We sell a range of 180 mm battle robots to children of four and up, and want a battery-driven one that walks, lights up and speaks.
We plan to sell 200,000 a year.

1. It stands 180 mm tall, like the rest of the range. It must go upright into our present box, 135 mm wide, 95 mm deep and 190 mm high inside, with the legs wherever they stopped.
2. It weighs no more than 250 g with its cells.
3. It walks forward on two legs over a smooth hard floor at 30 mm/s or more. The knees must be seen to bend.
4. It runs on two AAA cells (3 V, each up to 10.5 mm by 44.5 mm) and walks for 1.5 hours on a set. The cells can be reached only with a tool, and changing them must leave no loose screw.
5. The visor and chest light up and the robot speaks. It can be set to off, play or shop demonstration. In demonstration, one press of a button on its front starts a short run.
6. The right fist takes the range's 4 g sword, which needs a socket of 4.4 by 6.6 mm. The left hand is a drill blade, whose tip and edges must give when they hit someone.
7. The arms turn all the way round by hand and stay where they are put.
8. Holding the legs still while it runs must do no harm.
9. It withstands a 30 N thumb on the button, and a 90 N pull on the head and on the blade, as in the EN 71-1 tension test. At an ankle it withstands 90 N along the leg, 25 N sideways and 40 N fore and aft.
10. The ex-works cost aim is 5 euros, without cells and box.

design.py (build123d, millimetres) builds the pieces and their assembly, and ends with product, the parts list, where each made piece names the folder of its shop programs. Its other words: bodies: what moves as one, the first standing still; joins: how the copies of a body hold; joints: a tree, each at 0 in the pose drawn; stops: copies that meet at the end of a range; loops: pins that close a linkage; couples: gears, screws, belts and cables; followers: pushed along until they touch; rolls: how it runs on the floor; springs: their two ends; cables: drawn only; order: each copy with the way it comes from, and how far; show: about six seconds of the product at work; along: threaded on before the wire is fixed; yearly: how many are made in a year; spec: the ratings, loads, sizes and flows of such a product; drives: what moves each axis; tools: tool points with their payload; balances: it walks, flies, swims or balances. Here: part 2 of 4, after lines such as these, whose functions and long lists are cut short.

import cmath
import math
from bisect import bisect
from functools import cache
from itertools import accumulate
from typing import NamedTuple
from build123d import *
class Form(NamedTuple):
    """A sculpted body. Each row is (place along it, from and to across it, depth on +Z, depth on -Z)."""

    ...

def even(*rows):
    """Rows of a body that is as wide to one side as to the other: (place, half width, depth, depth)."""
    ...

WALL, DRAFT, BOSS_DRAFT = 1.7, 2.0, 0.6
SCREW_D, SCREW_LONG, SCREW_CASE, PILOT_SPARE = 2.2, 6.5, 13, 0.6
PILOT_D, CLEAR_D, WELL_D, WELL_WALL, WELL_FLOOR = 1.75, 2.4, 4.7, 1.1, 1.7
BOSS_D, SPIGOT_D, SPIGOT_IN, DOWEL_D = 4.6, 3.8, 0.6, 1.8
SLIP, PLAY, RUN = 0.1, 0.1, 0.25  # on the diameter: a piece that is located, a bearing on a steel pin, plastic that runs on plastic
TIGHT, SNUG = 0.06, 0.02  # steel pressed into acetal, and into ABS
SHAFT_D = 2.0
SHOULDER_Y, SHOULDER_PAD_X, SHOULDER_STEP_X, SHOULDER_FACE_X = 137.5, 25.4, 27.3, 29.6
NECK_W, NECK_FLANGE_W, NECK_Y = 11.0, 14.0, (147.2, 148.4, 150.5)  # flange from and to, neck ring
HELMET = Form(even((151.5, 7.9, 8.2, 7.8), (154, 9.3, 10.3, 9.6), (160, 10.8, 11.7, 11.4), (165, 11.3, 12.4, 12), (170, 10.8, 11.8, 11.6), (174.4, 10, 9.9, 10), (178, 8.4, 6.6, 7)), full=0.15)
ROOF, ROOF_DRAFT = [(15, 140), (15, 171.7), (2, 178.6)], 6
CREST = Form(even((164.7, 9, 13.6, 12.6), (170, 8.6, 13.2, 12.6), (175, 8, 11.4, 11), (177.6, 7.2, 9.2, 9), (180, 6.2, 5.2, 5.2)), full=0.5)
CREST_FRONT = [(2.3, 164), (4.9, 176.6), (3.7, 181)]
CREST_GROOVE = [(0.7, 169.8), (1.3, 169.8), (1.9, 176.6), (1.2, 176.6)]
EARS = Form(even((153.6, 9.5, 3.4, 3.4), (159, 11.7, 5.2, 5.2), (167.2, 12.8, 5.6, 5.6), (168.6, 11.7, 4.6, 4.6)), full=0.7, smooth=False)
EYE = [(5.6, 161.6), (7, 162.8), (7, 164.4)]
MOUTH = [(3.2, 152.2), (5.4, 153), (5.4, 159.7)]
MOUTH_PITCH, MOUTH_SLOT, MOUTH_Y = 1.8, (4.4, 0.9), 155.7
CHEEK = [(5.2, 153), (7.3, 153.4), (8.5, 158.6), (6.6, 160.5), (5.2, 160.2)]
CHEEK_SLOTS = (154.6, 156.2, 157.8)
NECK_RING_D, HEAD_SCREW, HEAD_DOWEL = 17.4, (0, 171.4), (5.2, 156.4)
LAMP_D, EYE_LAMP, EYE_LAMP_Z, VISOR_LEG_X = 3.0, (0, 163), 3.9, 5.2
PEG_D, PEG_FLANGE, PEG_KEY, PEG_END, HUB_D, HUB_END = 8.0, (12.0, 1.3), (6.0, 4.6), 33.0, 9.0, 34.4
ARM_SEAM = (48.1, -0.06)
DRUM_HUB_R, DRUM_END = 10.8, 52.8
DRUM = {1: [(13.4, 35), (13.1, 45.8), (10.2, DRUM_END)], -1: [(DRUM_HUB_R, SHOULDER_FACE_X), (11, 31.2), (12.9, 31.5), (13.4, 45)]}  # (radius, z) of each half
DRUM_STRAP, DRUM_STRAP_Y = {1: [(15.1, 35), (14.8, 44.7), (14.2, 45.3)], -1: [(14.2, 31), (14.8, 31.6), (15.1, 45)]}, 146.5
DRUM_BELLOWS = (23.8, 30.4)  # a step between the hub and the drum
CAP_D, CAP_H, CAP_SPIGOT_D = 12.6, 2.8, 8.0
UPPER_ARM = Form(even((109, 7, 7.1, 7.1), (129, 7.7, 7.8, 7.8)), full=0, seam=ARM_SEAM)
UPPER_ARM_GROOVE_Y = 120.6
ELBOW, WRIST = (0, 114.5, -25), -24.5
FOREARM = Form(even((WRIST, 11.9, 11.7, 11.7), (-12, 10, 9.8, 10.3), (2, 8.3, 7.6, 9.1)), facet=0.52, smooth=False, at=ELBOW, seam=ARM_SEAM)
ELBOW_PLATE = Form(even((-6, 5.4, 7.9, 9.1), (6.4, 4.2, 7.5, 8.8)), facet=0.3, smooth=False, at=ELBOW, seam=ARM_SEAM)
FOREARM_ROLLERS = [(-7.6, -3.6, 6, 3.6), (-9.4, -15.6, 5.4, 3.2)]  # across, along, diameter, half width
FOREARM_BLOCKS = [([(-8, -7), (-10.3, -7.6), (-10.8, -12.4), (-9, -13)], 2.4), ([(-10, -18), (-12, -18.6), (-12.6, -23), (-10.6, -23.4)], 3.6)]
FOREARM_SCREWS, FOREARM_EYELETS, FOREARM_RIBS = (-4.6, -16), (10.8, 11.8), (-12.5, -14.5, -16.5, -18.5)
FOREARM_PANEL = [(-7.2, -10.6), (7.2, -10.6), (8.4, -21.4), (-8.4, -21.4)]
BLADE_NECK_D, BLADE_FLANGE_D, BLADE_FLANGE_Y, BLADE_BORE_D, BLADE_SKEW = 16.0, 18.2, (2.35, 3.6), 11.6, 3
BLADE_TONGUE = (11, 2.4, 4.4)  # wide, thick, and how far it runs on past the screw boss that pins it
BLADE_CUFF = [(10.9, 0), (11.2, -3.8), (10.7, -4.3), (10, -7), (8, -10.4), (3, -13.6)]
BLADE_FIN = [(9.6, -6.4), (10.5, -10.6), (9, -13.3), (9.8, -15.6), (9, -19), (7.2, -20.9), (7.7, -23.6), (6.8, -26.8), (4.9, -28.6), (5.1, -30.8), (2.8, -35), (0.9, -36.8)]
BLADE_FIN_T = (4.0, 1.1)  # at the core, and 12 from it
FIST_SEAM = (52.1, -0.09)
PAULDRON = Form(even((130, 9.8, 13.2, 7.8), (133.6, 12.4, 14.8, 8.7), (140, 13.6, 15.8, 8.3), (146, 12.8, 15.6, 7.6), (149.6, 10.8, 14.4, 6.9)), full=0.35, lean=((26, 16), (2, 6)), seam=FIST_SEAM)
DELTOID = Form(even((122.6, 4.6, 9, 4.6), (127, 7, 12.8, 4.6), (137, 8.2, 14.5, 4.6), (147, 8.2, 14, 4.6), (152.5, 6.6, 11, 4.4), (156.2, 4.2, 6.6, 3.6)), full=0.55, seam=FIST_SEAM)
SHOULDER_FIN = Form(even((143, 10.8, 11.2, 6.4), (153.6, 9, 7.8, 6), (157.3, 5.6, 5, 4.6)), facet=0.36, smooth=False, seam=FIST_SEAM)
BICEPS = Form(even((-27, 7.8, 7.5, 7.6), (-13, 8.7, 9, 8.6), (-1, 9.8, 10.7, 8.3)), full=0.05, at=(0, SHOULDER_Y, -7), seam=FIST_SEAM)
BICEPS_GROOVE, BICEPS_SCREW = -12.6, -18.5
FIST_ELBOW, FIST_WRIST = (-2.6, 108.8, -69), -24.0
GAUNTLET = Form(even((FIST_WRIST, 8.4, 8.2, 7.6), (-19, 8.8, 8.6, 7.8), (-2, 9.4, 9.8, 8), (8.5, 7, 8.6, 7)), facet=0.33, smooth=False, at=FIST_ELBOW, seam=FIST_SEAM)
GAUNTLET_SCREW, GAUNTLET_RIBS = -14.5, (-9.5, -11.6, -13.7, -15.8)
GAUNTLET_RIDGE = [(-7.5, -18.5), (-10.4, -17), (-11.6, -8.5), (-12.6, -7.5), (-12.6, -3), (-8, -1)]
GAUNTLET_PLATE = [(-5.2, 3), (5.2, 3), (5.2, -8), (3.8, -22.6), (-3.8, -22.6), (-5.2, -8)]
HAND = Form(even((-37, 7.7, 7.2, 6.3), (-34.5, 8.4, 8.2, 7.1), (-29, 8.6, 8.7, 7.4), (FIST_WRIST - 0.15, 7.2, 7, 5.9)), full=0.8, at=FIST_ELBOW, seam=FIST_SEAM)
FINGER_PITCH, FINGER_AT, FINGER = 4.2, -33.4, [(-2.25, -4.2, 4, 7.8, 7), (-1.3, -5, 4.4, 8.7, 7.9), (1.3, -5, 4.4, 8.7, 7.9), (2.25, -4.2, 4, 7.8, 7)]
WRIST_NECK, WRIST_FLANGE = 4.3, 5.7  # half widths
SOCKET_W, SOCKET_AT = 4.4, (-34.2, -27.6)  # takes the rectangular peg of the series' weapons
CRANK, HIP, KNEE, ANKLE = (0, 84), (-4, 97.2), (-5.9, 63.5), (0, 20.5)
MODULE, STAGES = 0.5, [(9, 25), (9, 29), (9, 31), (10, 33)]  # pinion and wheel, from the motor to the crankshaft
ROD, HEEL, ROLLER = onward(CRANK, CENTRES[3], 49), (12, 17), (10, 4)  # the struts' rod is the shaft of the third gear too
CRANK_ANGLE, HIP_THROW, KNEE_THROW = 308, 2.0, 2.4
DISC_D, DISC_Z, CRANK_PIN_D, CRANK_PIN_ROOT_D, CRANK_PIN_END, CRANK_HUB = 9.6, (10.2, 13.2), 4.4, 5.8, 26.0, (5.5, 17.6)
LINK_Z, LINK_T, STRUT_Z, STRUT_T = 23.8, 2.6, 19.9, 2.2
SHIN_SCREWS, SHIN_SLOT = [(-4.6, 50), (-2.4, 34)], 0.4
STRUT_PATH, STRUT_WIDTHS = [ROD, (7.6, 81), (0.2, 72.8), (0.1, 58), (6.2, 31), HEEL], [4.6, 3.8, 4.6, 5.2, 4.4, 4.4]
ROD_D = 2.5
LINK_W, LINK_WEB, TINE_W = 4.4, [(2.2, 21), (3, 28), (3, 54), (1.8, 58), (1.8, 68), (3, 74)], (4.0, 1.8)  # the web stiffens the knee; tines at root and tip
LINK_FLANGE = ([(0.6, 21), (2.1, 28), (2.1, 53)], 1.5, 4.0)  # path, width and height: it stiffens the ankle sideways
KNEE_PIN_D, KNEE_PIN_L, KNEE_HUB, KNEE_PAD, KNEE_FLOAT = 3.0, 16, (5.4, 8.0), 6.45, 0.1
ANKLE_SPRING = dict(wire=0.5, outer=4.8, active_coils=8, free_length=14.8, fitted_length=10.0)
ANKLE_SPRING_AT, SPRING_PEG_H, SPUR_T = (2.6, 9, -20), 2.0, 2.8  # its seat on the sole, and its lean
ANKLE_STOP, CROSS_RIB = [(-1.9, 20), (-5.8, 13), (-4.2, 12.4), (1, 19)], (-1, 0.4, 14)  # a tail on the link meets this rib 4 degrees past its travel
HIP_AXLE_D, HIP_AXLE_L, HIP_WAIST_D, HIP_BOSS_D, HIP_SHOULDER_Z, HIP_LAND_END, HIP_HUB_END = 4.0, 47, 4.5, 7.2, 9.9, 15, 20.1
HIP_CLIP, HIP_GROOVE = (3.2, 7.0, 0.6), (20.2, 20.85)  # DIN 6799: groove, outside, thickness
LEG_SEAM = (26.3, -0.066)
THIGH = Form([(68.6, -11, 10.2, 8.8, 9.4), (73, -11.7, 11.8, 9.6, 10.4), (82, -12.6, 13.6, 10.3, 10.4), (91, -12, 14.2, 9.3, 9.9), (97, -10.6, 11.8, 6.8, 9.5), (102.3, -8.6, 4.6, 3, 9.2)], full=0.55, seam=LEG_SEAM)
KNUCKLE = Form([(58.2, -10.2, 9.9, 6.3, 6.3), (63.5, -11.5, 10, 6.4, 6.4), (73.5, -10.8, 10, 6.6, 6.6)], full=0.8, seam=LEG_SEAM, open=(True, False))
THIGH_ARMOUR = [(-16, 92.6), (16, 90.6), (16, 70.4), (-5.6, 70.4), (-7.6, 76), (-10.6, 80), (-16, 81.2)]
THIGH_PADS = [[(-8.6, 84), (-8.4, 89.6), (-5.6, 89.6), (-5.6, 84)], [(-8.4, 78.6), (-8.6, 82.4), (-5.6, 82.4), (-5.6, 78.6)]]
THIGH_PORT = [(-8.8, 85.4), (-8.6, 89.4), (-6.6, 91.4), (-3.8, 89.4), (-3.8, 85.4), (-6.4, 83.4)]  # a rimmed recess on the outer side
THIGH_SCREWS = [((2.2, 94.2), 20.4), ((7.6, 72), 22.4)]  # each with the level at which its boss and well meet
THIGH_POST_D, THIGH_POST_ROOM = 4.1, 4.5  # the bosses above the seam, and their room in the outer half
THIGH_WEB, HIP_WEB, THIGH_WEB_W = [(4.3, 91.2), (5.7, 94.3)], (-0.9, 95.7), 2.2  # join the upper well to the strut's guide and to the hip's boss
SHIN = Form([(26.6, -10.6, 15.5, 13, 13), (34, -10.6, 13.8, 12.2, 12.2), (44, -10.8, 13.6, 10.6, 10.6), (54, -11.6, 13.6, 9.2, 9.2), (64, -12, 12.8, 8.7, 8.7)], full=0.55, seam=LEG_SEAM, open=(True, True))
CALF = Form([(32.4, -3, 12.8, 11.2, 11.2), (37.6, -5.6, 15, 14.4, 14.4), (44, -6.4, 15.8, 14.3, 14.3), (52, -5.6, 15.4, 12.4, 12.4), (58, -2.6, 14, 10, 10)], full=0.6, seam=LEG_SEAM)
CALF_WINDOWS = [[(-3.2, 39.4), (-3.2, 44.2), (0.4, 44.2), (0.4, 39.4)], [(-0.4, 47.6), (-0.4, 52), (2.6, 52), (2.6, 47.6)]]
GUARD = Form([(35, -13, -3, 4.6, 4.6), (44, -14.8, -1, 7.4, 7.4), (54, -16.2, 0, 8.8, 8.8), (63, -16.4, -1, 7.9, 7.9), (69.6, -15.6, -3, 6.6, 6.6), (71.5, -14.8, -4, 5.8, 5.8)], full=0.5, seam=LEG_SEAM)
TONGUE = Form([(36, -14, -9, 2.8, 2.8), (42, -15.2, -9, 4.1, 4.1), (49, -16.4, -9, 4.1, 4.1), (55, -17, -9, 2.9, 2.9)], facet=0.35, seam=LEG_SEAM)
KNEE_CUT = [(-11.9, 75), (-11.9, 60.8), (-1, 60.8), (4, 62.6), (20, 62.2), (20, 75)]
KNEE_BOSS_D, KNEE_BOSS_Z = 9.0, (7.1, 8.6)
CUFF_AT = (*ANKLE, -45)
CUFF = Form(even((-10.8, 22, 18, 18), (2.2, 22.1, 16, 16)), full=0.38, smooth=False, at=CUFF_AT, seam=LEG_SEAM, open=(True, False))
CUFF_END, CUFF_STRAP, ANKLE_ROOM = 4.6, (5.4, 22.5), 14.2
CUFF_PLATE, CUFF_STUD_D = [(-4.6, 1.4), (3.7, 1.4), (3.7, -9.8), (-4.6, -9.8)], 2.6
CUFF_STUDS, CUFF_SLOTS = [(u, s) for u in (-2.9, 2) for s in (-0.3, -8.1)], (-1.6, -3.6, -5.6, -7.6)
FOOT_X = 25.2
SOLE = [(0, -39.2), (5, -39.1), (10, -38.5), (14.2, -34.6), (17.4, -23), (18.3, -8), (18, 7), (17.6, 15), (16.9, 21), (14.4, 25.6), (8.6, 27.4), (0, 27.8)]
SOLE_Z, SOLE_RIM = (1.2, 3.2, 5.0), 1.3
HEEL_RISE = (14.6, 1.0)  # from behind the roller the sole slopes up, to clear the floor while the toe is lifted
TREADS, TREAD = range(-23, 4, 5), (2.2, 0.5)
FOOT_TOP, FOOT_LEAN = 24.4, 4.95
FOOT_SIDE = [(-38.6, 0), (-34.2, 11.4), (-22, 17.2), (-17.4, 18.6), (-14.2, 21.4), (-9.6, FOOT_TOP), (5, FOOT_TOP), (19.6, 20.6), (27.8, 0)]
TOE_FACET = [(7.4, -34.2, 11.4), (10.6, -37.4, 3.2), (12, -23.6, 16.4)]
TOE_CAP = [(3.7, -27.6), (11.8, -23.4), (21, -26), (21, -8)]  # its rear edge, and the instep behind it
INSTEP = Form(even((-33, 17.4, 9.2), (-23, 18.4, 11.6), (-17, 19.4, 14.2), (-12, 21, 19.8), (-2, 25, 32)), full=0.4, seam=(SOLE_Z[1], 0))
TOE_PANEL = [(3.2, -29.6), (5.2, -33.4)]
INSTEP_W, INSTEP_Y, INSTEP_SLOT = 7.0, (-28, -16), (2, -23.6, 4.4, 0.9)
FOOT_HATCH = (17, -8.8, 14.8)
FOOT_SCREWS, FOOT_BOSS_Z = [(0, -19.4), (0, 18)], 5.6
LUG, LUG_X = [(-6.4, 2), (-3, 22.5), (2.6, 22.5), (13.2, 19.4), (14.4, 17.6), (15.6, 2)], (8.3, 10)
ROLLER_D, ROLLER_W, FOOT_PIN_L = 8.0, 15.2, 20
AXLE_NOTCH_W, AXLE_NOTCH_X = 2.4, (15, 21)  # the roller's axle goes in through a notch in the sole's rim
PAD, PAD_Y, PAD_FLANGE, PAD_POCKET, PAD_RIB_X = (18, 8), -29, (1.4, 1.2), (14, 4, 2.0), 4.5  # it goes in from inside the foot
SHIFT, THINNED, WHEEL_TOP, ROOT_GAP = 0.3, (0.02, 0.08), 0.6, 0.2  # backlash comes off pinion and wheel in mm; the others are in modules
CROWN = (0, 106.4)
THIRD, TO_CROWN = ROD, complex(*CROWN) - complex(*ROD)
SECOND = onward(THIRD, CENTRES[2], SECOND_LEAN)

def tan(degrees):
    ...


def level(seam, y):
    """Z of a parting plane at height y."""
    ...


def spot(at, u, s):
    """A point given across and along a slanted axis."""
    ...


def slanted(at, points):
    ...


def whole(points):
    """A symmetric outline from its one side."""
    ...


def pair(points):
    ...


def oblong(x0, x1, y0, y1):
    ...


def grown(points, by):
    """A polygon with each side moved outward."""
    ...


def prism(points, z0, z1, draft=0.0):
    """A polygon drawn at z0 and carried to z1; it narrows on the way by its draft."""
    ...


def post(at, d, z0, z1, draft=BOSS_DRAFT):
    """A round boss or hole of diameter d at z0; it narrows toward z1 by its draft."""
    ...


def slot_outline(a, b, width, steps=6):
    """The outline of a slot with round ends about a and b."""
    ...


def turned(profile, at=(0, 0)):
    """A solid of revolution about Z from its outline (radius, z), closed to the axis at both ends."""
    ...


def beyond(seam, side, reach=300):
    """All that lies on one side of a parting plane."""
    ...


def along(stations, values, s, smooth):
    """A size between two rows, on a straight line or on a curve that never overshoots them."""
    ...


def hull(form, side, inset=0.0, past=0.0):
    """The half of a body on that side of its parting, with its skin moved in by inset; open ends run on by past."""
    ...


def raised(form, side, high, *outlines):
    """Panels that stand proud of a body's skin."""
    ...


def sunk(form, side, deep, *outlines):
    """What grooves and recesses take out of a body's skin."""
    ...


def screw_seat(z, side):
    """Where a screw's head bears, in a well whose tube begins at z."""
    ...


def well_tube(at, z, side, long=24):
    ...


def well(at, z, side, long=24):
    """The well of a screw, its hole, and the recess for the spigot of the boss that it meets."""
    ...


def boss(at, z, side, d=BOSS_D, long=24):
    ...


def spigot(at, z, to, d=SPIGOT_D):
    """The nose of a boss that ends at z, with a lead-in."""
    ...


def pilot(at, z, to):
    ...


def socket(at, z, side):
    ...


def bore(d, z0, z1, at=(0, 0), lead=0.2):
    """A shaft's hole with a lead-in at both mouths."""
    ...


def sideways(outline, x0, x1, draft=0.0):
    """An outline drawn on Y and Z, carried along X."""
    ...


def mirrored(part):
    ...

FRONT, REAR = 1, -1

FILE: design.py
# ================================================================ Head
HEAD_DOWELS = [HEAD_DOWEL, (-HEAD_DOWEL[0], HEAD_DOWEL[1])]
VISOR_LEGS = [(way * VISOR_LEG_X, EYE_LAMP[1]) for way in (1, -1)]
NECK = Form(even((NECK_Y[0], NECK_W / 2, NECK_W / 2, NECK_W / 2), (NECK_Y[2] + 5, NECK_W / 2, NECK_W / 2, NECK_W / 2)), facet=0.2, smooth=False, open=(True, False))
NECK_FLANGE = Form(even((NECK_Y[0] + 0.1, NECK_FLANGE_W / 2, 6.6, 6.6), (NECK_Y[1], NECK_FLANGE_W / 2, 6.6, 6.6)), facet=0.3, smooth=False, lean=((0.6, 1), (0.6, 1)))
NECK_RING = Form(even((NECK_Y[2] - 0.1, NECK_RING_D / 2, 8.2, 8.2), (NECK_Y[2] + 1.7, NECK_RING_D / 2 - 0.9, 7.4, 7.4)), full=0.05, smooth=False, lean=((0.6, 1), (0.6, 1)))


def helmet(side, inset=0.0):
    with BuildPart() as body:
        add(hull(HELMET, side, inset))
        add(prism(grown(whole(ROOF), -inset), -side, side * 15, ROOF_DRAFT), mode=Mode.INTERSECT)
    return body.part


def head_body(side):
    with BuildPart() as body:
        add(hull(CREST, side))
        add(prism(whole(CREST_FRONT), -side, side * 15, DRAFT), mode=Mode.INTERSECT)
        add(helmet(side))
        for form in (EARS, NECK_RING, NECK, NECK_FLANGE):
            add(hull(form, side))
    return body.part


def wire_notch(side):
    """The lamp's wires leave the neck to the right, over the motor."""
    return prism(oblong(-NECK_FLANGE_W, -1, NECK_Y[0] - 1, NECK_Y[1] + 0.05), -side, side * 1.5, DRAFT)


def head_room(side, inset=WALL, past=1.0):
    return [helmet(side, inset), hull(NECK, side, inset, past)]


@cache
def make_head_front():
    with BuildPart() as shell:
        add(head_body(FRONT))
        add(sunk(CREST, FRONT, 0.35, *pair(CREST_GROOVE)), mode=Mode.SUBTRACT)
        add(raised(HELMET, FRONT, 0.8, whole(MOUTH)))
        add(raised(HELMET, FRONT, 1.2, *pair(CHEEK)))
        bars = [slot_outline((k * MOUTH_PITCH, MOUTH_Y - MOUTH_SLOT[0] / 2 + 0.3 * abs(k)), (k * MOUTH_PITCH, MOUTH_Y + MOUTH_SLOT[0] / 2), MOUTH_SLOT[1], 2) for k in range(-2, 3)]
        add(sunk(HELMET, FRONT, -0.35, *bars), mode=Mode.SUBTRACT)
        add(sunk(HELMET, FRONT, -0.85, *(o for y in CHEEK_SLOTS for o in pair(oblong(5.7, 8.7, y - 0.3, y + 0.3)))), mode=Mode.SUBTRACT)
        with BuildPart(mode=Mode.SUBTRACT):
            add(head_room(FRONT))
            add([boss(HEAD_SCREW, -1, FRONT), *(boss(at, -1, FRONT, 3.8) for at in HEAD_DOWELS)], mode=Mode.SUBTRACT)
        add(prism(whole(EYE), 6, 15, -BOSS_DRAFT), mode=Mode.SUBTRACT)
        add(spigot(HEAD_SCREW, 0, -SPIGOT_IN))
        add([wire_notch(FRONT), pilot(HEAD_SCREW, -1, 8.6), *(socket(at, 0, FRONT) for at in HEAD_DOWELS)], mode=Mode.SUBTRACT)
    return shell.part


@cache
def make_head_rear():
    with BuildPart() as shell:
        add(head_body(REAR))
        add(sunk(HELMET, REAR, 0.4, *(oblong(-5, 5, y - 0.5, y + 0.5) for y in (156.5, 158.7, 160.9))), mode=Mode.SUBTRACT)
        with BuildPart(mode=Mode.SUBTRACT):
            add(head_room(REAR))
            add([well_tube(HEAD_SCREW, 1, REAR), *(boss(at, 1, REAR, 2.8) for at in HEAD_DOWELS + VISOR_LEGS)], mode=Mode.SUBTRACT)
        add([spigot(at, 0, 2.2, DOWEL_D) for at in HEAD_DOWELS])
        add([wire_notch(REAR), well(HEAD_SCREW, 0, REAR)], mode=Mode.SUBTRACT)
    return shell.part


VISOR_FLANGE = oblong(-EYE[-1][0] + 0.4, EYE[-1][0] - 0.4, EYE[0][1] - 1.2, EYE[-1][1] + 1.2)


@cache
def make_visor():
    with BuildPart() as visor:
        add(raised(HELMET, FRONT, -0.3, grown(whole(EYE), -SLIP)))
        add(raised(HELMET, FRONT, -WALL - 0.15, VISOR_FLANGE))
        with BuildPart(mode=Mode.SUBTRACT):  # the back, with the lamp's socket and two legs
            add(hull(HELMET, FRONT, WALL + 1.65))
            add([boss(EYE_LAMP, EYE_LAMP_Z + 1, FRONT, 5), *(boss(at, -1, FRONT, 2) for at in VISOR_LEGS)], mode=Mode.SUBTRACT)
        add(post(EYE_LAMP, LAMP_D + SLIP, EYE_LAMP_Z, EYE_LAMP_Z + 5.5, 0), mode=Mode.SUBTRACT)
    return visor.part


# ================================================================ Arms
OUTER, INNER = 1, -1
SHOULDER = (0, SHOULDER_Y)
LEFT_ARM_SCREWS = [spot(ELBOW, 0, s) for s in FOREARM_SCREWS]
RIGHT_ARM_SCREWS = [spot(BICEPS.at, 0, BICEPS_SCREW), spot(FIST_ELBOW, 0, GAUNTLET_SCREW)]
LEFT_ARM_DOWEL, RIGHT_ARM_DOWEL = (0, 147.6), (0, 151.6)
WRIST_AT = spot(ELBOW, 0, WRIST - 0.2)
BLADE_PLACE = Location((*WRIST_AT, level(ARM_SEAM, WRIST_AT[1])), (0, 0, ELBOW[2]))


def peg_key(play, z0, z1):
    """The end of a shoulder peg: round, with two flats."""
    with BuildPart() as key:
        add(post(SHOULDER, PEG_KEY[0] + play, z0, z1, 0))
        add(prism(oblong(-(PEG_KEY[1] + play) / 2, (PEG_KEY[1] + play) / 2, SHOULDER_Y - 5, SHOULDER_Y + 5), z0 - 1, z1 + 1, 0), mode=Mode.INTERSECT)
    return key.part


@cache
def make_shoulder_peg():
    inner = SHOULDER_PAD_X - 0.15
    with BuildPart() as peg:
        add(turned([(PEG_FLANGE[0] / 2, inner - PEG_FLANGE[1]), (PEG_FLANGE[0] / 2, inner), (PEG_D / 2 + 0.02, inner), (PEG_D / 2 - 0.03, SHOULDER_FACE_X)], SHOULDER))
        add(peg_key(0, SHOULDER_FACE_X - 1, PEG_END - 0.1))
        chamfer(peg.faces().sort_by(Axis.Z)[-1].edges(), 0.3)
        add([post(SHOULDER, 5, inner - 2, 27.4, DRAFT), pilot(SHOULDER, 27, PEG_END)], mode=Mode.SUBTRACT)
    return peg.part


def closed_half(skin, room, side, seam, screws, dowel, deep):
    """An arm half from its skin and its room: wells and the peg's hub in the inner half, bosses in the outer."""
    at_seam = [(at, level(seam, at[1])) for at in screws]
    dowel_z = level(seam, dowel[1])
    with BuildPart() as shell:
        add(skin)
        with BuildPart(mode=Mode.SUBTRACT):
            add(room)
            if side == INNER:
                add([*(well_tube(at, z + 1, INNER) for at, z in at_seam), boss(SHOULDER, HUB_END, INNER, HUB_D), boss(dowel, dowel_z + 1, INNER, 2.8)], mode=Mode.SUBTRACT)
            else:
                add([*(boss(at, z - 1, OUTER) for at, z in at_seam), boss(dowel, dowel_z - 1, OUTER, 3.8)], mode=Mode.SUBTRACT)
        if side == INNER:
            add(spigot(dowel, dowel_z, dowel_z + 2.2, DOWEL_D))
            add([*(well(at, z, INNER) for at, z in at_seam), *(post(at, SPIGOT_D + SLIP + 0.4, z, z + 1, 0) for at, z in at_seam)], mode=Mode.SUBTRACT)
            add([peg_key(SLIP, SHOULDER_FACE_X - 1, PEG_END), post(SHOULDER, CLEAR_D, PEG_END - 1, HUB_END + 1, 0)], mode=Mode.SUBTRACT)
        else:
            add([spigot(at, z, z - SPIGOT_IN) for at, z in at_seam])
            add([*(pilot(at, z - 1, z + deep) for at, z in at_seam), socket(dowel, dowel_z, OUTER)], mode=Mode.SUBTRACT)
    return shell.part


def drum(side, inset=0.0, profiles=DRUM):
    profile = profiles[side]
    with BuildPart() as half:
        add(turned(grown([(-9, profile[0][1]), *profile, (-9, profile[-1][1])], -inset)[1:-1], SHOULDER))
        add(beyond(ARM_SEAM, -side), mode=Mode.SUBTRACT)
    return half.part


def blade_neck(d, y0, y1):
    """The eight-sided neck of the blade, which keys it in the wrist."""
    corners = [(d / 2 * math.cos(k * math.pi / 4), d / 2 * math.sin(k * math.pi / 4)) for k in range(8)]
    return prism(corners, y0, y1).rotate(Axis.X, -90)


def left_arm_room(side, inset=WALL):
    return [drum(side, inset), hull(UPPER_ARM, side, inset), hull(FOREARM, side, inset)]


def blade_notch():
    return BLADE_PLACE * blade_neck(BLADE_NECK_D + SLIP, -1, BLADE_FLANGE_Y[0] + 0.4)


def left_arm_half(side):
    with BuildPart() as skin:
        add(hull(UPPER_ARM, side))
        add(sunk(UPPER_ARM, side, 0.35, oblong(-9, 9, UPPER_ARM_GROOVE_Y - 0.3, UPPER_ARM_GROOVE_Y + 0.3)), mode=Mode.SUBTRACT)
        with BuildPart():  # the strap over the drum
            add(drum(side, profiles=DRUM_STRAP))
            add(prism(oblong(-20, 20, DRUM_STRAP_Y, 160), 40 - 3 * side, 40 + 12 * side, DRAFT), mode=Mode.INTERSECT)
        for body in (drum(side), hull(FOREARM, side), hull(ELBOW_PLATE, side)):
            add(body)
        with BuildPart():  # rollers and blocks down the front of the forearm
            for u, s, d, deep in FOREARM_ROLLERS:
                at = spot(ELBOW, u, s)
                add(post(at, d, level(ARM_SEAM, at[1]) - side, level(ARM_SEAM, at[1]) + side * deep, DRAFT))
            for outline, deep in FOREARM_BLOCKS:
                z = level(ARM_SEAM, spot(ELBOW, *outline[0])[1])
                add(prism(slanted(ELBOW, outline), z - side, z + side * deep, DRAFT))
            add(beyond(ARM_SEAM, -side), mode=Mode.SUBTRACT)
        if side == OUTER:
            add(raised(FOREARM, side, 0.4, slanted(ELBOW, FOREARM_PANEL)))
            add(raised(FOREARM, side, 0.8, *(slanted(ELBOW, oblong(-6.6, 6.6, s - 0.5, s + 0.5)) for s in FOREARM_RIBS)))
        else:
            add(raised(FOREARM, side, 0.4, *(slanted(ELBOW, oblong(-7.6, -4.6, s - 0.5, s + 0.5)) for s in FOREARM_RIBS)))
            add(post(SHOULDER, *DRUM_BELLOWS, DRUM_BELLOWS[1] + 2, -DRAFT))
            for at, deep in zip(LEFT_ARM_SCREWS, FOREARM_EYELETS):
                add(post(at, WELL_D + 2.9, level(ARM_SEAM, at[1]) - 7, level(ARM_SEAM, at[1]) - deep, DRAFT))
    with BuildPart() as shell:
        add(closed_half(skin.part, left_arm_room(side), side, ARM_SEAM, LEFT_ARM_SCREWS, LEFT_ARM_DOWEL, 7))
        add(blade_notch(), mode=Mode.SUBTRACT)
        if side == OUTER:
            add(post(SHOULDER, CAP_SPIGOT_D + SLIP, DRUM_END - 3, DRUM_END + 1, 0), mode=Mode.SUBTRACT)
    return shell.part


@cache
def make_left_arm_outer():
    return left_arm_half(OUTER)


@cache
def make_left_arm_inner():
    return left_arm_half(INNER)


@cache
def make_shoulder_cap():
    seat = DRUM_END
    with BuildPart() as cap:
        add(post(SHOULDER, CAP_D, seat, seat + CAP_H, 3))
        fillet(cap.edges().sort_by(Axis.Z)[-1], 0.8)
        add(spigot(SHOULDER, seat, seat - 2, CAP_SPIGOT_D))
        add(post(SHOULDER, CAP_SPIGOT_D - 2.4, seat - 3, seat + 0.8, DRAFT), mode=Mode.SUBTRACT)
        add([prism(slanted((*SHOULDER, turn), oblong(4.4, 7, -0.4, 0.4)), seat + CAP_H - 0.9, seat + CAP_H + 1, -5) for turn in (45, 135, 225, 315)], mode=Mode.SUBTRACT)
    return cap.part


def blade_bore():
    """The hollow of the blade's cuff, drawn by a side core on both sides of the web that the tongue stands on."""
    r, thick, end = BLADE_BORE_D / 2, BLADE_TONGUE[1], BLADE_FLANGE_Y[1]
    with BuildPart() as hollow:
        add(turned([(r + 0.2, end + 1), (r, -5), (r - 1.2, -8.2), (2.6, -10.2)]).rotate(Axis.X, -90))
        add(sideways([(end + 2, -0.1), (-12, -0.3), (-12, thick + 0.3), (end + 2, thick + 0.1)], -9, 9), mode=Mode.SUBTRACT)
    return hollow.part

@cache
def make_blade():
    fin, (root, edge), (under, over) = [Vector(*p) for p in BLADE_FIN], BLADE_FIN_T, BLADE_FLANGE_Y
    star = [spot((0, 0, turn), *p) for turn in (0, 90, 180, 270) for p in ((12, -edge / 2), (12, edge / 2), (root / 2, root / 2))]
    with BuildPart() as blade:
        with BuildSketch():  # the serrated outline
            with BuildLine():
                Polyline((0, fin[0].Y), fin[0], fin[1])
                for k in (1, 4, 7):
                    ThreePointArc(fin[k], fin[k + 1], fin[k + 2])
                    Line(fin[k + 2], fin[k + 3])
                Polyline(fin[10], fin[11], (0, fin[11].Y), (0, fin[0].Y))
            make_face()
        revolve(axis=Axis.Y)
        add(prism(star, -45, 0).rotate(Axis.X, -90), mode=Mode.INTERSECT)  # four fins that thin toward their edges
        add(blade.part.rotate(Axis.X, -BLADE_SKEW), mode=Mode.REPLACE)
        add(turned([(BLADE_CUFF[0][0] - 4, 0.15), *BLADE_CUFF]).rotate(Axis.X, -90))
        add(blade_neck(BLADE_NECK_D, -1, over - 0.2))
        add(turned([(BLADE_NECK_D / 2 - 1, under - 0.1), (BLADE_FLANGE_D / 2, under), (BLADE_FLANGE_D / 2, over - 0.1), (BLADE_BORE_D / 2 + 0.8, over)]).rotate(Axis.X, -90))
        add(blade_bore(), mode=Mode.SUBTRACT)
        wide, thick, tail = BLADE_TONGUE
        eye = FOREARM_SCREWS[1] - WRIST + 0.2
        add(prism(whole([(wide / 2, over - 0.3), (wide / 2, eye + 2.4), (wide / 2 - 2.8, eye + tail + 1)]), 0, thick, DRAFT))
        add(post((0, eye), BOSS_D + RUN, -1, thick + 1, -1), mode=Mode.SUBTRACT)
    return blade.part


def wrist_form(half, s0, s1, **more):
    return Form(even((s0, half, half, half), (s1, half, half, half)), facet=0.25, smooth=False, at=FIST_ELBOW, seam=FIST_SEAM, **more)


def right_arm_room(side, inset=WALL):
    forms = [PAULDRON, SHOULDER_FIN, BICEPS, GAUNTLET] + [DELTOID] * (side == OUTER)
    hub = [post(SHOULDER, 2 * (DRUM_HUB_R - inset), SHOULDER_FACE_X + inset, 41, -BOSS_DRAFT) & beyond(FIST_SEAM, INNER)] * (side == INNER)
    return [hull(form, side, inset) for form in forms] + hub


def wrist_notch(side):
    return hull(wrist_form(WRIST_NECK + SLIP, FIST_WRIST - 1, FIST_WRIST + 3), side)


def right_arm_half(side):
    with BuildPart() as skin:
        add(hull(BICEPS, side))
        add(sunk(BICEPS, side, 0.5, slanted(BICEPS.at, oblong(-11, 11, BICEPS_GROOVE - 0.45, BICEPS_GROOVE + 0.45))), mode=Mode.SUBTRACT)
        for form in [PAULDRON, SHOULDER_FIN, GAUNTLET] + [DELTOID] * (side == OUTER):
            add(hull(form, side))
        add(raised(GAUNTLET, side, 0.7, slanted(FIST_ELBOW, GAUNTLET_PLATE)))
        # the ridge along the top of the forearm, and the ribs beside it
        z = level(FIST_SEAM, spot(FIST_ELBOW, -10, -10)[1])
        with BuildPart():
            add(prism(slanted(FIST_ELBOW, GAUNTLET_RIDGE), z - side, z + side * 3.4, 3))
            add([prism(slanted(FIST_ELBOW, oblong(-10, -7, s - 0.75, s + 0.75)), z - side, z + side * 6.2, 1.5) for s in GAUNTLET_RIBS])
            add(prism(slanted(FIST_ELBOW, oblong(-11.4, -7, -4.6, 1)), z - side, z + side * 7, DRAFT))
            add(beyond(FIST_SEAM, -side), mode=Mode.SUBTRACT)
        if side == INNER:
            add(post(SHOULDER, 2 * DRUM_HUB_R, SHOULDER_FACE_X, 41, -BOSS_DRAFT) & beyond(FIST_SEAM, INNER))
        else:
            add(post(FIST_ELBOW[:2], 8, z + 9, z + 12.4, 10))
    with BuildPart() as shell:
        add(closed_half(skin.part, right_arm_room(side), side, FIST_SEAM, RIGHT_ARM_SCREWS, RIGHT_ARM_DOWEL, 6.8))
        add(wrist_notch(side), mode=Mode.SUBTRACT)
    return shell.part


@cache
def make_right_arm_outer():
    return mirrored(right_arm_half(OUTER))


@cache
def make_right_arm_inner():
    return mirrored(right_arm_half(INNER))


FIST_FLANGE = (FIST_WRIST + WALL + 0.15, FIST_WRIST + WALL + 1.35)
FIST_NECK = wrist_form(WRIST_NECK, FIST_WRIST - 4.4, FIST_FLANGE[1], open=(False, True))
FIST_DOWELS = [spot(FIST_ELBOW, 5.9, s) for s in (-34.4, -28.6)]  # their bosses join the wall


def fist_room(side, inset=WALL, past=1.0):
    return [hull(HAND, side, inset), hull(FIST_NECK, side, inset, past)]


def weapon_socket(side):
    """It has its full size at the floor of each half, and widens toward the seam by its draft."""
    z = level(FIST_SEAM, spot(FIST_ELBOW, -4, sum(SOCKET_AT) / 2)[1])
    return prism(slanted(FIST_ELBOW, oblong(-11, 2, *SOCKET_AT)), z + side * SOCKET_W / 2, z - side, -DRAFT)


def fist_half(side):
    dowels = [(at, level(FIST_SEAM, at[1])) for at in FIST_DOWELS]
    z = dowels[0][1]
    with BuildPart() as shell:
        add(hull(HAND, side))
        for k in (-1.5, -0.5, 0.5, 1.5):
            add(hull(Form(FINGER, full=0.72, at=(*spot(FIST_ELBOW, k * FINGER_PITCH, FINGER_AT), FIST_ELBOW[2] + 90), seam=FIST_SEAM), side))
        add(hull(FIST_NECK, side))
        add(hull(wrist_form(WRIST_FLANGE, *FIST_FLANGE), side))
        with BuildPart(mode=Mode.SUBTRACT):
            add(fist_room(side))
            add(prism(slanted(FIST_ELBOW, oblong(-0.6, 0.6, -40, FIST_WRIST - 0.4)), z - 2 * side, z + 12 * side, -BOSS_DRAFT), mode=Mode.SUBTRACT)
            add([boss(at, z - side, side, 3.8 if side == OUTER else 2.8) for at, z in dowels], mode=Mode.SUBTRACT)
        add(weapon_socket(side), mode=Mode.SUBTRACT)
        if side == OUTER:
            add([socket(at, z, OUTER) for at, z in dowels], mode=Mode.SUBTRACT)
        else:
            add([spigot(at, z, z + 2.2, DOWEL_D) for at, z in dowels])
    return shell.part


@cache
def make_fist_outer():
    return mirrored(fist_half(OUTER))


@cache
def make_fist_inner():
    return mirrored(fist_half(INNER))


# ================================================================ Legs
def crank_pin(throw, turn=0):
    return complex(*CRANK) + cmath.rect(throw, math.radians(CRANK_ANGLE + turn))


def ray(pivot, toward, length):
    """The point at that distance from a pivot, toward another."""
    p = complex(*pivot) + cmath.rect(length, cmath.phase(toward - complex(*pivot)))
    return (p.real, p.imag)


def leg_pose(turn):
    """The angles of thigh, shin, foot and strut when the crank has turned on by so many degrees."""
    hip, knee, ankle, rod, heel = (complex(*p) for p in (HIP, KNEE, ANKLE, ROD, HEEL))
    thigh = cmath.phase((crank_pin(HIP_THROW, turn) - hip) / (crank_pin(HIP_THROW) - hip))
    knee_now = hip + (knee - hip) * cmath.rect(1, thigh)
    shin = cmath.phase((crank_pin(KNEE_THROW, turn) - knee_now) / (crank_pin(KNEE_THROW) - knee))
    ankle_now = knee_now + (ankle - knee) * cmath.rect(1, shin)
    arm, span = abs(heel - ankle), rod - ankle_now
    foot = cmath.phase(span) - math.acos((arm**2 + abs(span) ** 2 - abs(heel - rod) ** 2) / (2 * arm * abs(span))) - cmath.phase(heel - ankle)
    strut = cmath.phase((ankle_now + (heel - ankle) * cmath.rect(1, foot) - rod) / (heel - rod))
    return [math.degrees(a) for a in (thigh, shin, foot, strut)]


LINK_FACE = LINK_Z + LINK_T / 2 + 0.1
SPUR_AT = spot(ANKLE_SPRING_AT, 0, ANKLE_SPRING["fitted_length"])
KNEE_Z = level(LEG_SEAM, KNEE[1])


def thigh_room(side, inset=WALL, past=1.0):
    return [hull(THIGH, side, inset), hull(KNUCKLE, side, inset, past)]


def thigh_skin(side):
    with BuildPart() as skin:
        add(hull(THIGH, side))
        armour = THIGH_ARMOUR if side == OUTER else THIGH_ARMOUR[:1] + [(-6.4, 92.2), (-6.4, 73), *THIGH_ARMOUR[4:]]
        add(raised(THIGH, side, 0.5, armour))
        add(raised(THIGH, side, 1.0, *([THIGH_PORT, THIGH_PADS[1]] if side == OUTER else [[(u - 1.9, s) for u, s in pad] for pad in THIGH_PADS])))
        if side == OUTER:
            add(sunk(THIGH, side, -0.2, grown(THIGH_PORT, -0.8)), mode=Mode.SUBTRACT)
        add(hull(KNUCKLE, side))
    return skin.part


@cache
def thigh_slots():
    """The track of the eccentric's disc, and the arc that clears the strut's rod: ends and width of each."""
    reach, toward = abs(complex(*CRANK) - complex(*HIP)), crank_pin(HIP_THROW)
    track = [ray(HIP, toward, reach + way * (HIP_THROW + 0.2)) for way in (-1, 1)]
    swing = [leg_pose(turn)[0] for turn in range(0, 360, 10)]
    arc = [spot((*HIP, -a), ROD[0] - HIP[0], ROD[1] - HIP[1]) for a in (min(swing), max(swing))]
    return [(track, DISC_D + RUN), (arc, ROD_D + 0.8)]


def slot(ends, width, z0, z1, draft=0.0):
    a, b = Vector(*ends[0]), Vector(*ends[1])
    with BuildPart() as cut:
        with BuildSketch(Plane.XY.offset(z0)):
            with Locations((a + b) / 2):
                SlotCenterToCenter((b - a).length, width, rotation=math.degrees(math.atan2((b - a).Y, (b - a).X)))
        extrude(amount=z1 - z0, taper=draft)
    return cut.part


def knee_pad(side):
    """The outer end of a knee bearing, which faces the ear of the shin."""
    return post(KNEE, KNEE_HUB[0], KNEE_Z + side * KNEE_PAD, KNEE_Z + side * (KNEE_PAD - 1.2), -DRAFT)


def knee_bearing(side):
    """The recess for the link's hub, and the hole for the knee pin."""
    face = KNEE_Z + side * (KNEE_HUB[1] / 2 + KNEE_FLOAT)
    return [post(KNEE, KNEE_HUB[0] + 0.6, face, KNEE_Z - side, -DRAFT), bore(KNEE_PIN_D + PLAY, *sorted((face, KNEE_Z + side * KNEE_PAD)), KNEE, 0.3)]


def knee_boss(side):
    return boss(KNEE, KNEE_Z + side * (KNEE_HUB[1] / 2 - 0.2), side, KNEE_HUB[0] + 0.2)


def hip_socket(inset=WALL - 0.5):
    """The outer bearing of the hip; its floor follows the skin."""
    return bore(HIP_AXLE_D + PLAY, HIP_GROOVE[1] + 0.2, 30, HIP, 0.3) & hull(THIGH, OUTER, inset)


@cache
def make_left_thigh_outer():
    arc, arc_w = thigh_slots()[1]
    guide, clip_room = STRUT_Z + STRUT_T / 2 + 0.3, HIP_GROOVE[1] + 0.2
    with BuildPart() as shell:
        add(thigh_skin(OUTER))
        add(knee_pad(OUTER))
        with BuildPart(mode=Mode.SUBTRACT):
            add(thigh_room(OUTER))
            add([*(well_tube(at, z, OUTER) for at, z in THIGH_SCREWS), knee_boss(OUTER), boss(HIP, clip_room - 0.3, OUTER, HIP_BOSS_D - 0.4)], mode=Mode.SUBTRACT)
            add(slot(arc, arc_w + 2.6, guide, 32, -1) - slot(arc, arc_w + 0.2, guide - 0.2, 32, 1), mode=Mode.SUBTRACT)  # keeps the strut on its rod
            add([slot(THIGH_WEB, THIGH_WEB_W, guide + 0.2, 32, -BOSS_DRAFT), boss(HIP_WEB, clip_room + 0.2, OUTER, THIGH_WEB_W)], mode=Mode.SUBTRACT)
        add([well(at, z, OUTER) for at, z in THIGH_SCREWS], mode=Mode.SUBTRACT)
        add([post(at, THIGH_POST_ROOM, z, level(LEG_SEAM, at[1]) - 1, -DRAFT) for at, z in THIGH_SCREWS], mode=Mode.SUBTRACT)
        for cut in (*knee_bearing(OUTER), post(HIP, HIP_CLIP[1] + 0.4, clip_room, 18, -DRAFT), hip_socket()):
            add(cut, mode=Mode.SUBTRACT)
    return shell.part


@cache
def make_left_thigh_inner():
    (track, track_w), (arc, arc_w) = thigh_slots()
    hub, r = HIP_SHOULDER_Z + 0.1, (HIP_AXLE_D + PLAY) / 2
    drawn = r + (HIP_HUB_END - HIP_LAND_END) * tan(BOSS_DRAFT)
    hip_bore = [(r + 0.35, hub - 0.05), (r, hub + 0.3), (r, HIP_LAND_END), (drawn, HIP_HUB_END - 0.1), (drawn + 0.15, HIP_HUB_END + 0.05)]
    with BuildPart() as shell:
        add(thigh_skin(INNER))
        add([post(HIP, HIP_BOSS_D - 0.2, hub, 12, -DRAFT), knee_pad(INNER)])
        with BuildPart(mode=Mode.SUBTRACT):
            add(thigh_room(INNER))
            add([*(boss(at, z, INNER, 4.2) for at, z in THIGH_SCREWS), knee_boss(INNER), boss(HIP, HIP_HUB_END, INNER, HIP_BOSS_D)], mode=Mode.SUBTRACT)
            add([slot(track, track_w + 2.4, 9, DISC_Z[1] + 0.2, 1), slot(arc, arc_w + 2.4, 9, STRUT_Z - STRUT_T / 2 - 0.3, 1)], mode=Mode.SUBTRACT)
        add([*(post(at, THIGH_POST_D, z, level(LEG_SEAM, at[1]) - 1, -BOSS_DRAFT) for at, z in THIGH_SCREWS), post(HIP, HIP_BOSS_D - 0.8, HIP_HUB_END, 19, -BOSS_DRAFT)])
        add([spigot(at, z, z + SPIGOT_IN) for at, z in THIGH_SCREWS])
        add([pilot(at, z + 1, screw_seat(z, OUTER) - SCREW_LONG - 2) for at, z in THIGH_SCREWS], mode=Mode.SUBTRACT)
        for cut in (*knee_bearing(INNER), slot(track, track_w, 9, 14), slot(arc, arc_w + 0.2, 9, STRUT_Z, 0.6), turned(hip_bore, HIP)):
            add(cut, mode=Mode.SUBTRACT)
    return shell.part


@cache
def make_right_thigh_outer():
    return mirrored(make_left_thigh_outer())


@cache
def make_right_thigh_inner():
    return mirrored(make_left_thigh_inner())


def shin_body(side, inset=0.0, past=0.0):
    """Cuff, shin, calf and guard as one half body, open behind the cuff and at the knee."""
    with BuildPart() as body:
        add(hull(CUFF, side, inset, past))
        add(prism(slanted(CUFF_AT, oblong(CUFF_END + past, 30, -20, 10)), FOOT_X - 3 * side, FOOT_X + 22 * side, -3), mode=Mode.SUBTRACT)
        for form in (SHIN, CALF, GUARD):
            add(hull(form, side, inset, past))
        add(prism(grown(KNEE_CUT, -3 * past), KNEE_Z - 2 * side, KNEE_Z + 14 * side, -3), mode=Mode.SUBTRACT)
    return body.part


def shin_room(side, inset=WALL):
    """The room for the links, for the foot under the cuff, and for the thigh's knuckle."""
    cuff_z, more = level(LEG_SEAM, ANKLE[1]), WALL - inset
    return [
        shin_body(side, inset, 1.0),
        prism(oblong(-8, 12, 10, SHIN.rows[0][0] - 0.2 + more / 3), cuff_z - 2 * side, cuff_z + side * (ANKLE_ROOM + more), 1),
        post(KNEE, KNEE_BOSS_D - 0.5 + more, KNEE_Z - side, KNEE_Z + side * (KNEE_BOSS_Z[0] + more), 1),
    ]


def shin_half(side):
    cuff_z, ear = level(LEG_SEAM, ANKLE[1]), KNEE_PAD + 0.2
    with BuildPart() as shell:
        add(shin_body(side))
        add(hull(TONGUE, side))
        add(sunk(CALF, side, 0.6, *CALF_WINDOWS), mode=Mode.SUBTRACT)
        add(post(KNEE, KNEE_BOSS_D, KNEE_Z + side * KNEE_BOSS_Z[0], KNEE_Z + side * KNEE_BOSS_Z[1], 3))
        add(post(KNEE, KNEE_BOSS_D / 2, KNEE_Z + side * (KNEE_BOSS_Z[1] - 0.1), KNEE_Z + side * (KNEE_BOSS_Z[1] + 0.4), 20))
        # the cuff: strap over the instep, louvres, side plate and studs
        strap = even((CUFF.rows[0][0] + 0.3, 2.4, CUFF_STRAP[0], CUFF_STRAP[0]), (CUFF.rows[1][0] - 0.3, 2.4, CUFF_STRAP[0], CUFF_STRAP[0]))
        add(hull(Form(strap, facet=0.35, smooth=False, at=(*spot(CUFF_AT, 2.4 - CUFF_STRAP[1], 0), CUFF_AT[2]), seam=LEG_SEAM), side))
        add(sunk(CUFF, side, 0.35, *(slanted(CUFF_AT, oblong(-18.6, -14.6, s - 0.45, s + 0.45)) for s in CUFF_SLOTS)), mode=Mode.SUBTRACT)
        add(raised(CUFF, side, 0.9, slanted(CUFF_AT, CUFF_PLATE)))
        for u, s in CUFF_STUDS:
            base = cuff_z + side * (along([r[0] for r in CUFF.rows], [r[3] for r in CUFF.rows], s, False) + 0.3)
            with BuildPart() as stud:
                add(post(spot(CUFF_AT, u, s), CUFF_STUD_D, base, base + side * 1.6, 4))
                fillet(stud.edges().sort_by(Axis.Z)[-(side > 0)], 0.8)
        with BuildPart(mode=Mode.SUBTRACT):
            add(shin_room(side))
            for at in SHIN_SCREWS:
                add(well_tube(at, LINK_FACE, OUTER) if side == OUTER else boss(at, LINK_Z - LINK_T / 2, INNER, 5.2), mode=Mode.SUBTRACT)
        add(post(KNEE, KNEE_HUB[0] + 0.6, KNEE_Z + side * ear, KNEE_Z + side * (KNEE_BOSS_Z[0] + 0.5), -DRAFT))  # the socket of the knee pin
        pin_r = (KNEE_PIN_D + SLIP + 0.05) / 2
        add(turned([(r, KNEE_Z + side * z) for r, z in ((pin_r + 0.3, ear - 0.05), (pin_r, ear + 0.25), (pin_r, KNEE_PIN_L / 2 + 0.1))], KNEE), mode=Mode.SUBTRACT)
        for at in SHIN_SCREWS:
            if side == OUTER:
                add(well(at, LINK_FACE, OUTER), mode=Mode.SUBTRACT)
            else:
                add(spigot(at, LINK_Z - LINK_T / 2, LINK_FACE + SPIGOT_IN))
                add(pilot(at, LINK_FACE + 1, 15), mode=Mode.SUBTRACT)
    return shell.part


@cache
def make_left_shin_outer():
    return shin_half(OUTER)


@cache
def make_left_shin_inner():
    return shin_half(INNER)


@cache
def make_right_shin_outer():
    return mirrored(make_left_shin_outer())


@cache
def make_right_shin_inner():
    return mirrored(make_left_shin_inner())


def bar(path, *widths):
    """The outline of a bar that follows a path, with one width or one at each corner."""
    corners = [(complex(*at), wide / 2) for at, wide in zip(path, widths * len(path))]
    with BuildSketch() as outline:
        for (a, ra), (b, rb) in zip(corners, corners[1:]):
            ahead, splay = (b - a) / abs(b - a), cmath.rect(1, math.acos((ra - rb) / abs(b - a)))
            points = [a + ra * ahead / splay, b + rb * ahead / splay, b + rb * ahead, b + rb * ahead * splay, a + ra * ahead * splay, a - ra * ahead]
            p = [(q.real, q.imag) for q in points]
            with BuildLine():
                Line(p[0], p[1])
                ThreePointArc(*p[1:4])
                Line(p[3], p[4])
                ThreePointArc(p[4], p[5], p[0])
            make_face()
    return outline.sketch


@cache
def make_left_front_link():
    reach = [abs(crank_pin(KNEE_THROW, turn) - complex(*spot((*HIP, leg_pose(turn)[0]), KNEE[0] - HIP[0], KNEE[1] - HIP[1]))) for turn in range(0, 360, 10)]
    fork_at = (*KNEE, math.degrees(cmath.phase(crank_pin(KNEE_THROW) - complex(*KNEE))) - 90)
    near, far, gap = min(reach) - 0.4, max(reach) + 1.2, CRANK_PIN_D + RUN
    root, tip = (gap / 2 + w for w in TINE_W)
    hub = [FOOT_X - LINK_Z + way * (LUG_X[0] - 0.2) for way in (-1, 1)]
    knee = [KNEE_Z - LINK_Z + way * KNEE_HUB[1] / 2 for way in (-1, 1)]
    shelf = [(-2.8, 0), (-1.1, 0), (-0.6, -SPRING_PEG_H), (0.6, -SPRING_PEG_H), (1.1, 0), (2.6, 0), (2.6, 1.6)]
    spur = [(ANKLE[0], ANKLE[1] - 1.8), *slanted((*SPUR_AT, ANKLE_SPRING_AT[2]), shelf), (ANKLE[0], ANKLE[1] + 2.2)]
    with BuildPart() as link:
        with BuildSketch():
            add(bar([KNEE, *SHIN_SCREWS, ANKLE], LINK_W))
            Polygon(ANKLE, *LINK_WEB, KNEE, align=None)
            Polygon(*slanted(fork_at, whole([(LINK_W / 2, 0), (root, near - 1.5), (root, near + 0.5), (tip, far)])), align=None)
            with Locations(KNEE, *SHIN_SCREWS):
                Circle(3.1)
            add(bar(slanted(fork_at, [(0, near), (0, far)]), gap), mode=Mode.SUBTRACT)
        extrude(amount=LINK_T / 2, both=True)
        extrude(bar(*LINK_FLANGE[:2]), amount=LINK_T / 2 + LINK_FLANGE[2], dir=(0, 0, 1), taper=1)
        for body in (prism(spur, 0, SPUR_T), prism(ANKLE_STOP, 0, SPUR_T - 0.4), *(post(ANKLE, 4.8, 0, end) for end in hub), *(post(KNEE, KNEE_HUB[0], 0, end) for end in knee)):
            add(body)
        add([bore(SHAFT_D + PLAY, *hub, ANKLE, 0.3), bore(KNEE_PIN_D - TIGHT, *knee, KNEE, 0.3)], mode=Mode.SUBTRACT)
        for at in SHIN_SCREWS:  # the knee pin locates the shin, so the holes for its spigots are slots that point to the knee
            ends, wide = [ray(at, complex(*KNEE), way * SHIN_SLOT / 2) for way in (1, -1)], SPIGOT_D + SLIP + 0.05
            add([slot(ends, wide, -LINK_T, LINK_T), slot(ends, wide + 0.8, -LINK_T / 2 - 0.1, 0.4 - LINK_T / 2, 45)], mode=Mode.SUBTRACT)
    return link.part


@cache
def make_right_front_link():
    return mirrored(make_left_front_link())


@cache
def make_left_rear_strut():
    hub = [FOOT_X - STRUT_Z + way * (LUG_X[0] - 0.2) for way in (-1, 1)]  # it fills the room between the sole's lugs
    with BuildPart() as strut:
        extrude(bar(STRUT_PATH, *STRUT_WIDTHS), amount=STRUT_T / 2, both=True)
        add([post(HEEL, STRUT_WIDTHS[-1] - 0.1, 0, end) for end in hub])
        add([bore(ROD_D + PLAY, -STRUT_T / 2, STRUT_T / 2, ROD, 0.3), bore(SHAFT_D + PLAY, *hub, HEEL, 0.3)], mode=Mode.SUBTRACT)
    return strut.part


@cache
def make_right_rear_strut():
    return mirrored(make_left_rear_strut())


# ================================================================ Feet: X across, Y rearward, Z up
def tread(inset, z):
    """The outline of the sole at height z, drawn in by inset."""
    wide, middle, long = max(x for x, _ in SOLE), (SOLE[-1][1] + SOLE[0][1]) / 2, (SOLE[-1][1] - SOLE[0][1]) / 2
    outline = whole(SOLE)
    steps = [0, *accumulate(math.dist(a, b) for a, b in zip(outline, outline[1:] + outline[:1]))]
    points = [Vector(x * (1 - inset / wide), middle + (y - middle) * (1 - inset / long), z) for x, y in outline]
    return Wire([Edge.make_spline(points, periodic=True, parameters=steps)])


def treads(inset, z0, z1, lean):
    return Solid.make_loft([tread(inset, z0), tread(inset + lean, z1)], True)


def foot_body(inset=0.0, below=0.0):
    with BuildPart() as body:
        rise = FOOT_TOP + 1 - SOLE_Z[1]
        add(treads(SOLE_RIM + 0.22 + 1.03 * inset - below * FOOT_LEAN / rise, SOLE_Z[1] - below, FOOT_TOP + 1, FOOT_LEAN * (1 + below / rise)))
        add(sideways(grown(FOOT_SIDE + [(0, -9)], -inset), -20, 20), mode=Mode.INTERSECT)
        for way in (1, -1):
            a, b, c = (Vector(way * x, y, z) for x, y, z in TOE_FACET)
            out = (b - a).cross(c - a).normalized() * way
            split(bisect_by=Plane(a - out * inset, z_dir=out), keep=Keep.BOTTOM)
        with BuildPart(mode=Mode.SUBTRACT):  # the instep is rounded behind the toe cap
            add(prism(grown(whole(TOE_CAP), inset), 6, 26, -DRAFT))
            add(hull(INSTEP, 1, inset), mode=Mode.SUBTRACT)
    return body.part


def foot_skin(high, *outlines):
    with BuildPart() as panels:
        add([prism(o, 9, 30) for o in outlines])
        add(foot_body(-high), mode=Mode.INTERSECT)
    return panels.part


FOOT_HATCH_OUTLINE = oblong(-FOOT_HATCH[0] / 2, FOOT_HATCH[0] / 2, *FOOT_HATCH[1:])


@cache
def make_foot_upper():
    x, y, long, wide = INSTEP_SLOT
    press = SOLE_Z[1] + PAD_FLANGE[1] - 0.15  # two ribs squeeze the toe pad's flange, and their tongues keep it from folding
    with BuildPart() as upper:
        add(foot_body())
        add(foot_skin(0.5, whole(TOE_PANEL)))
        add(raised(INSTEP, 1, 0.6, oblong(-INSTEP_W / 2, INSTEP_W / 2, *INSTEP_Y)))
        add(sunk(INSTEP, 1, -0.15, *pair(oblong(x - wide / 2, x + wide / 2, y - long / 2, y + long / 2))), mode=Mode.SUBTRACT)
        with BuildPart(mode=Mode.SUBTRACT):
            add(foot_body(WALL, 1.0))
            add([boss(at, FOOT_BOSS_Z, 1) for at in FOOT_SCREWS], mode=Mode.SUBTRACT)
            add([prism(o, press, 20, -BOSS_DRAFT) for o in pair(oblong(PAD_RIB_X - 0.5, PAD_RIB_X + 0.5, -40, PAD_Y + PAD[1] / 2 + PAD_FLANGE[0]))], mode=Mode.SUBTRACT)
        tongue = oblong(PAD_RIB_X - 0.48, PAD_RIB_X + 0.48, PAD_Y - PAD_POCKET[1] / 2 + SLIP, PAD_Y + PAD_POCKET[1] / 2 - SLIP)
        add([prism(o, press + 0.2, PAD_POCKET[2], BOSS_DRAFT) for o in pair(tongue)])
        add(prism(FOOT_HATCH_OUTLINE, 17, FOOT_TOP + 1, -1), mode=Mode.SUBTRACT)
        add([spigot(at, FOOT_BOSS_Z, FOOT_BOSS_Z - SPIGOT_IN) for at in FOOT_SCREWS])
        add([pilot(at, 3, 14) for at in FOOT_SCREWS], mode=Mode.SUBTRACT)
    return upper.part


SPRING_PLACE = Location((0, *ANKLE_SPRING_AT[:2]), (ANKLE_SPRING_AT[2], 0, 0))


def foot_pin_holes(x0, x1):
    return [Plane.YZ.location * post(at, SHAFT_D - SNUG, x0, x1, 0) for at in (ANKLE, HEEL, ROLLER)]


def axle_notch(way):
    """Open to the top of the rim, and wider outward by its draft."""
    (inner, outer), half = AXLE_NOTCH_X, AXLE_NOTCH_W / 2
    mouth = half + (outer - inner) * tan(DRAFT)
    return prism([(way * x, ROLLER[0] + y) for x, y in ((inner, -half), (outer, -mouth), (outer, mouth), (inner, half))], SOLE_Z[1], SOLE_Z[2] + 1)

@cache
def make_sole():
    under, deck, rim = SOLE_Z
    with BuildPart() as sole:
        add(treads(0, rim, under, 0.35))
        add([prism(oblong(-14.5, 14.5, y - TREAD[0] / 2, y + TREAD[0] / 2), under + 0.1, under - TREAD[1], 15) for y in TREADS])
        add(sideways([(HEEL_RISE[0], under), (SOLE[-1][1] + 0.2, under + HEEL_RISE[1]), (SOLE[-1][1] + 0.2, 0), (HEEL_RISE[0], 0)], -20, 20), mode=Mode.SUBTRACT)
        add(treads(SOLE_RIM - 0.05, rim + 1, deck, 0.1), mode=Mode.SUBTRACT)
        for way in (1, -1):  # lugs for ankle pin, heel pin and axle
            with BuildPart():
                add(sideways(LUG, way * 7, way * 11))
                add(prism(oblong(way * (LUG_X[0] - 0.15), way * (LUG_X[1] + 0.3), -20, 30), deck - 1, 24, BOSS_DRAFT), mode=Mode.INTERSECT)
        add(prism(oblong(-LUG_X[0] - 0.5, LUG_X[0] + 0.5, *CROSS_RIB[:2]), deck - 1, CROSS_RIB[2], BOSS_DRAFT))
        with BuildPart():  # the seat of the ankle spring
            add(post((0, ANKLE_SPRING_AT[0]), ANKLE_SPRING["outer"] + 0.3, deck - 1, ANKLE_SPRING_AT[1] + 2))
            split(bisect_by=Plane(SPRING_PLACE), keep=Keep.BOTTOM)
            peg = ANKLE_SPRING["outer"] / 2 - ANKLE_SPRING["wire"] - RUN / 2
            add(SPRING_PLACE * turned([(peg - 0.4, -0.3), (peg, 0), (peg - SPRING_PEG_H * tan(DRAFT - ANKLE_SPRING_AT[2]), SPRING_PEG_H)]))
        add(post((0, ANKLE_SPRING_AT[0]), 2.4, 0, ANKLE_SPRING_AT[1] - 1, 1), mode=Mode.SUBTRACT)
        add([post(at, WELL_D + 2 * WELL_WALL, FOOT_BOSS_Z, deck - 1, -DRAFT) for at in FOOT_SCREWS])
        add([well(at, FOOT_BOSS_Z, -1, 4) for at in FOOT_SCREWS], mode=Mode.SUBTRACT)
        add(prism(oblong(-LUG_X[0] + 0.16, LUG_X[0] - 0.16, ROLLER[0] - 4.4, ROLLER[0] + 4.4), 0, deck + 0.5), mode=Mode.SUBTRACT)
        with BuildSketch():  # the window of the toe pad
            with Locations((0, PAD_Y)):
                RectangleRounded(PAD[0] + SLIP, PAD[1] + SLIP, 2)
        extrude(amount=deck + 0.5, mode=Mode.SUBTRACT)
        add(foot_pin_holes(-20, 20), mode=Mode.SUBTRACT)
        add([axle_notch(way) for way in (1, -1)], mode=Mode.SUBTRACT)
    return sole.part


@cache
def make_toe_pad():
    deck, (wide, thick) = SOLE_Z[1], PAD_FLANGE
    with BuildPart() as pad:
        with BuildSketch():
            RectangleRounded(*PAD, 2)
        extrude(amount=deck)
        with BuildSketch(Plane.XY.offset(deck)):
            RectangleRounded(PAD[0] + 2 * wide, PAD[1] + 2 * wide, 2 + wide)
        extrude(amount=thick)
        with BuildSketch(Plane.XY.offset(PAD_POCKET[2])):
            RectangleRounded(*PAD_POCKET[:2], 1)
        extrude(amount=deck + thick, mode=Mode.SUBTRACT)
    return pad.part


@cache
def make_heel_roller():
    r, half = ROLLER_D / 2, ROLLER_W / 2
    with BuildPart() as roller:
        add(turned([(r - 0.5, -half), (r - 0.08, 0.4 - half), (r, 0), (r - 0.08, half - 0.4), (r - 0.5, half)]))
        add(bore(SHAFT_D + PLAY + 0.04, -half, half), mode=Mode.SUBTRACT)
    return roller.part


# ================================================================ Gearbox
SHAFTS, GEAR_PINS = [CROWN, SECOND, THIRD], [CROWN, SECOND]
PRESSURE = math.radians(20)


def involute(r, base):
    a = math.acos(min(base / r, 1))
    return math.tan(a) - a


def half_tooth(teeth, r):
    """Half the angle that a tooth spans at radius r. Pinions are shifted out, wheels in."""
    pitch, is_wheel = MODULE * teeth / 2, teeth > 17
    thick = MODULE * (math.pi / 2 + 2 * (-SHIFT if is_wheel else SHIFT) * math.tan(PRESSURE)) - THINNED[is_wheel]
    return thick / (2 * pitch) + math.tan(PRESSURE) - PRESSURE - involute(r, pitch * math.cos(PRESSURE))


def root_and_tip(teeth):
    """The pinions' teeth have their full height: the contact ratio is 1.35, and 1.1 when the load has taken up all play."""
    down, up = (1 + SHIFT, WHEEL_TOP) if teeth > 17 else (WHEEL_TOP, 1 + SHIFT)
    return MODULE * (teeth / 2 - down - ROOT_GAP), MODULE * (teeth / 2 + up)
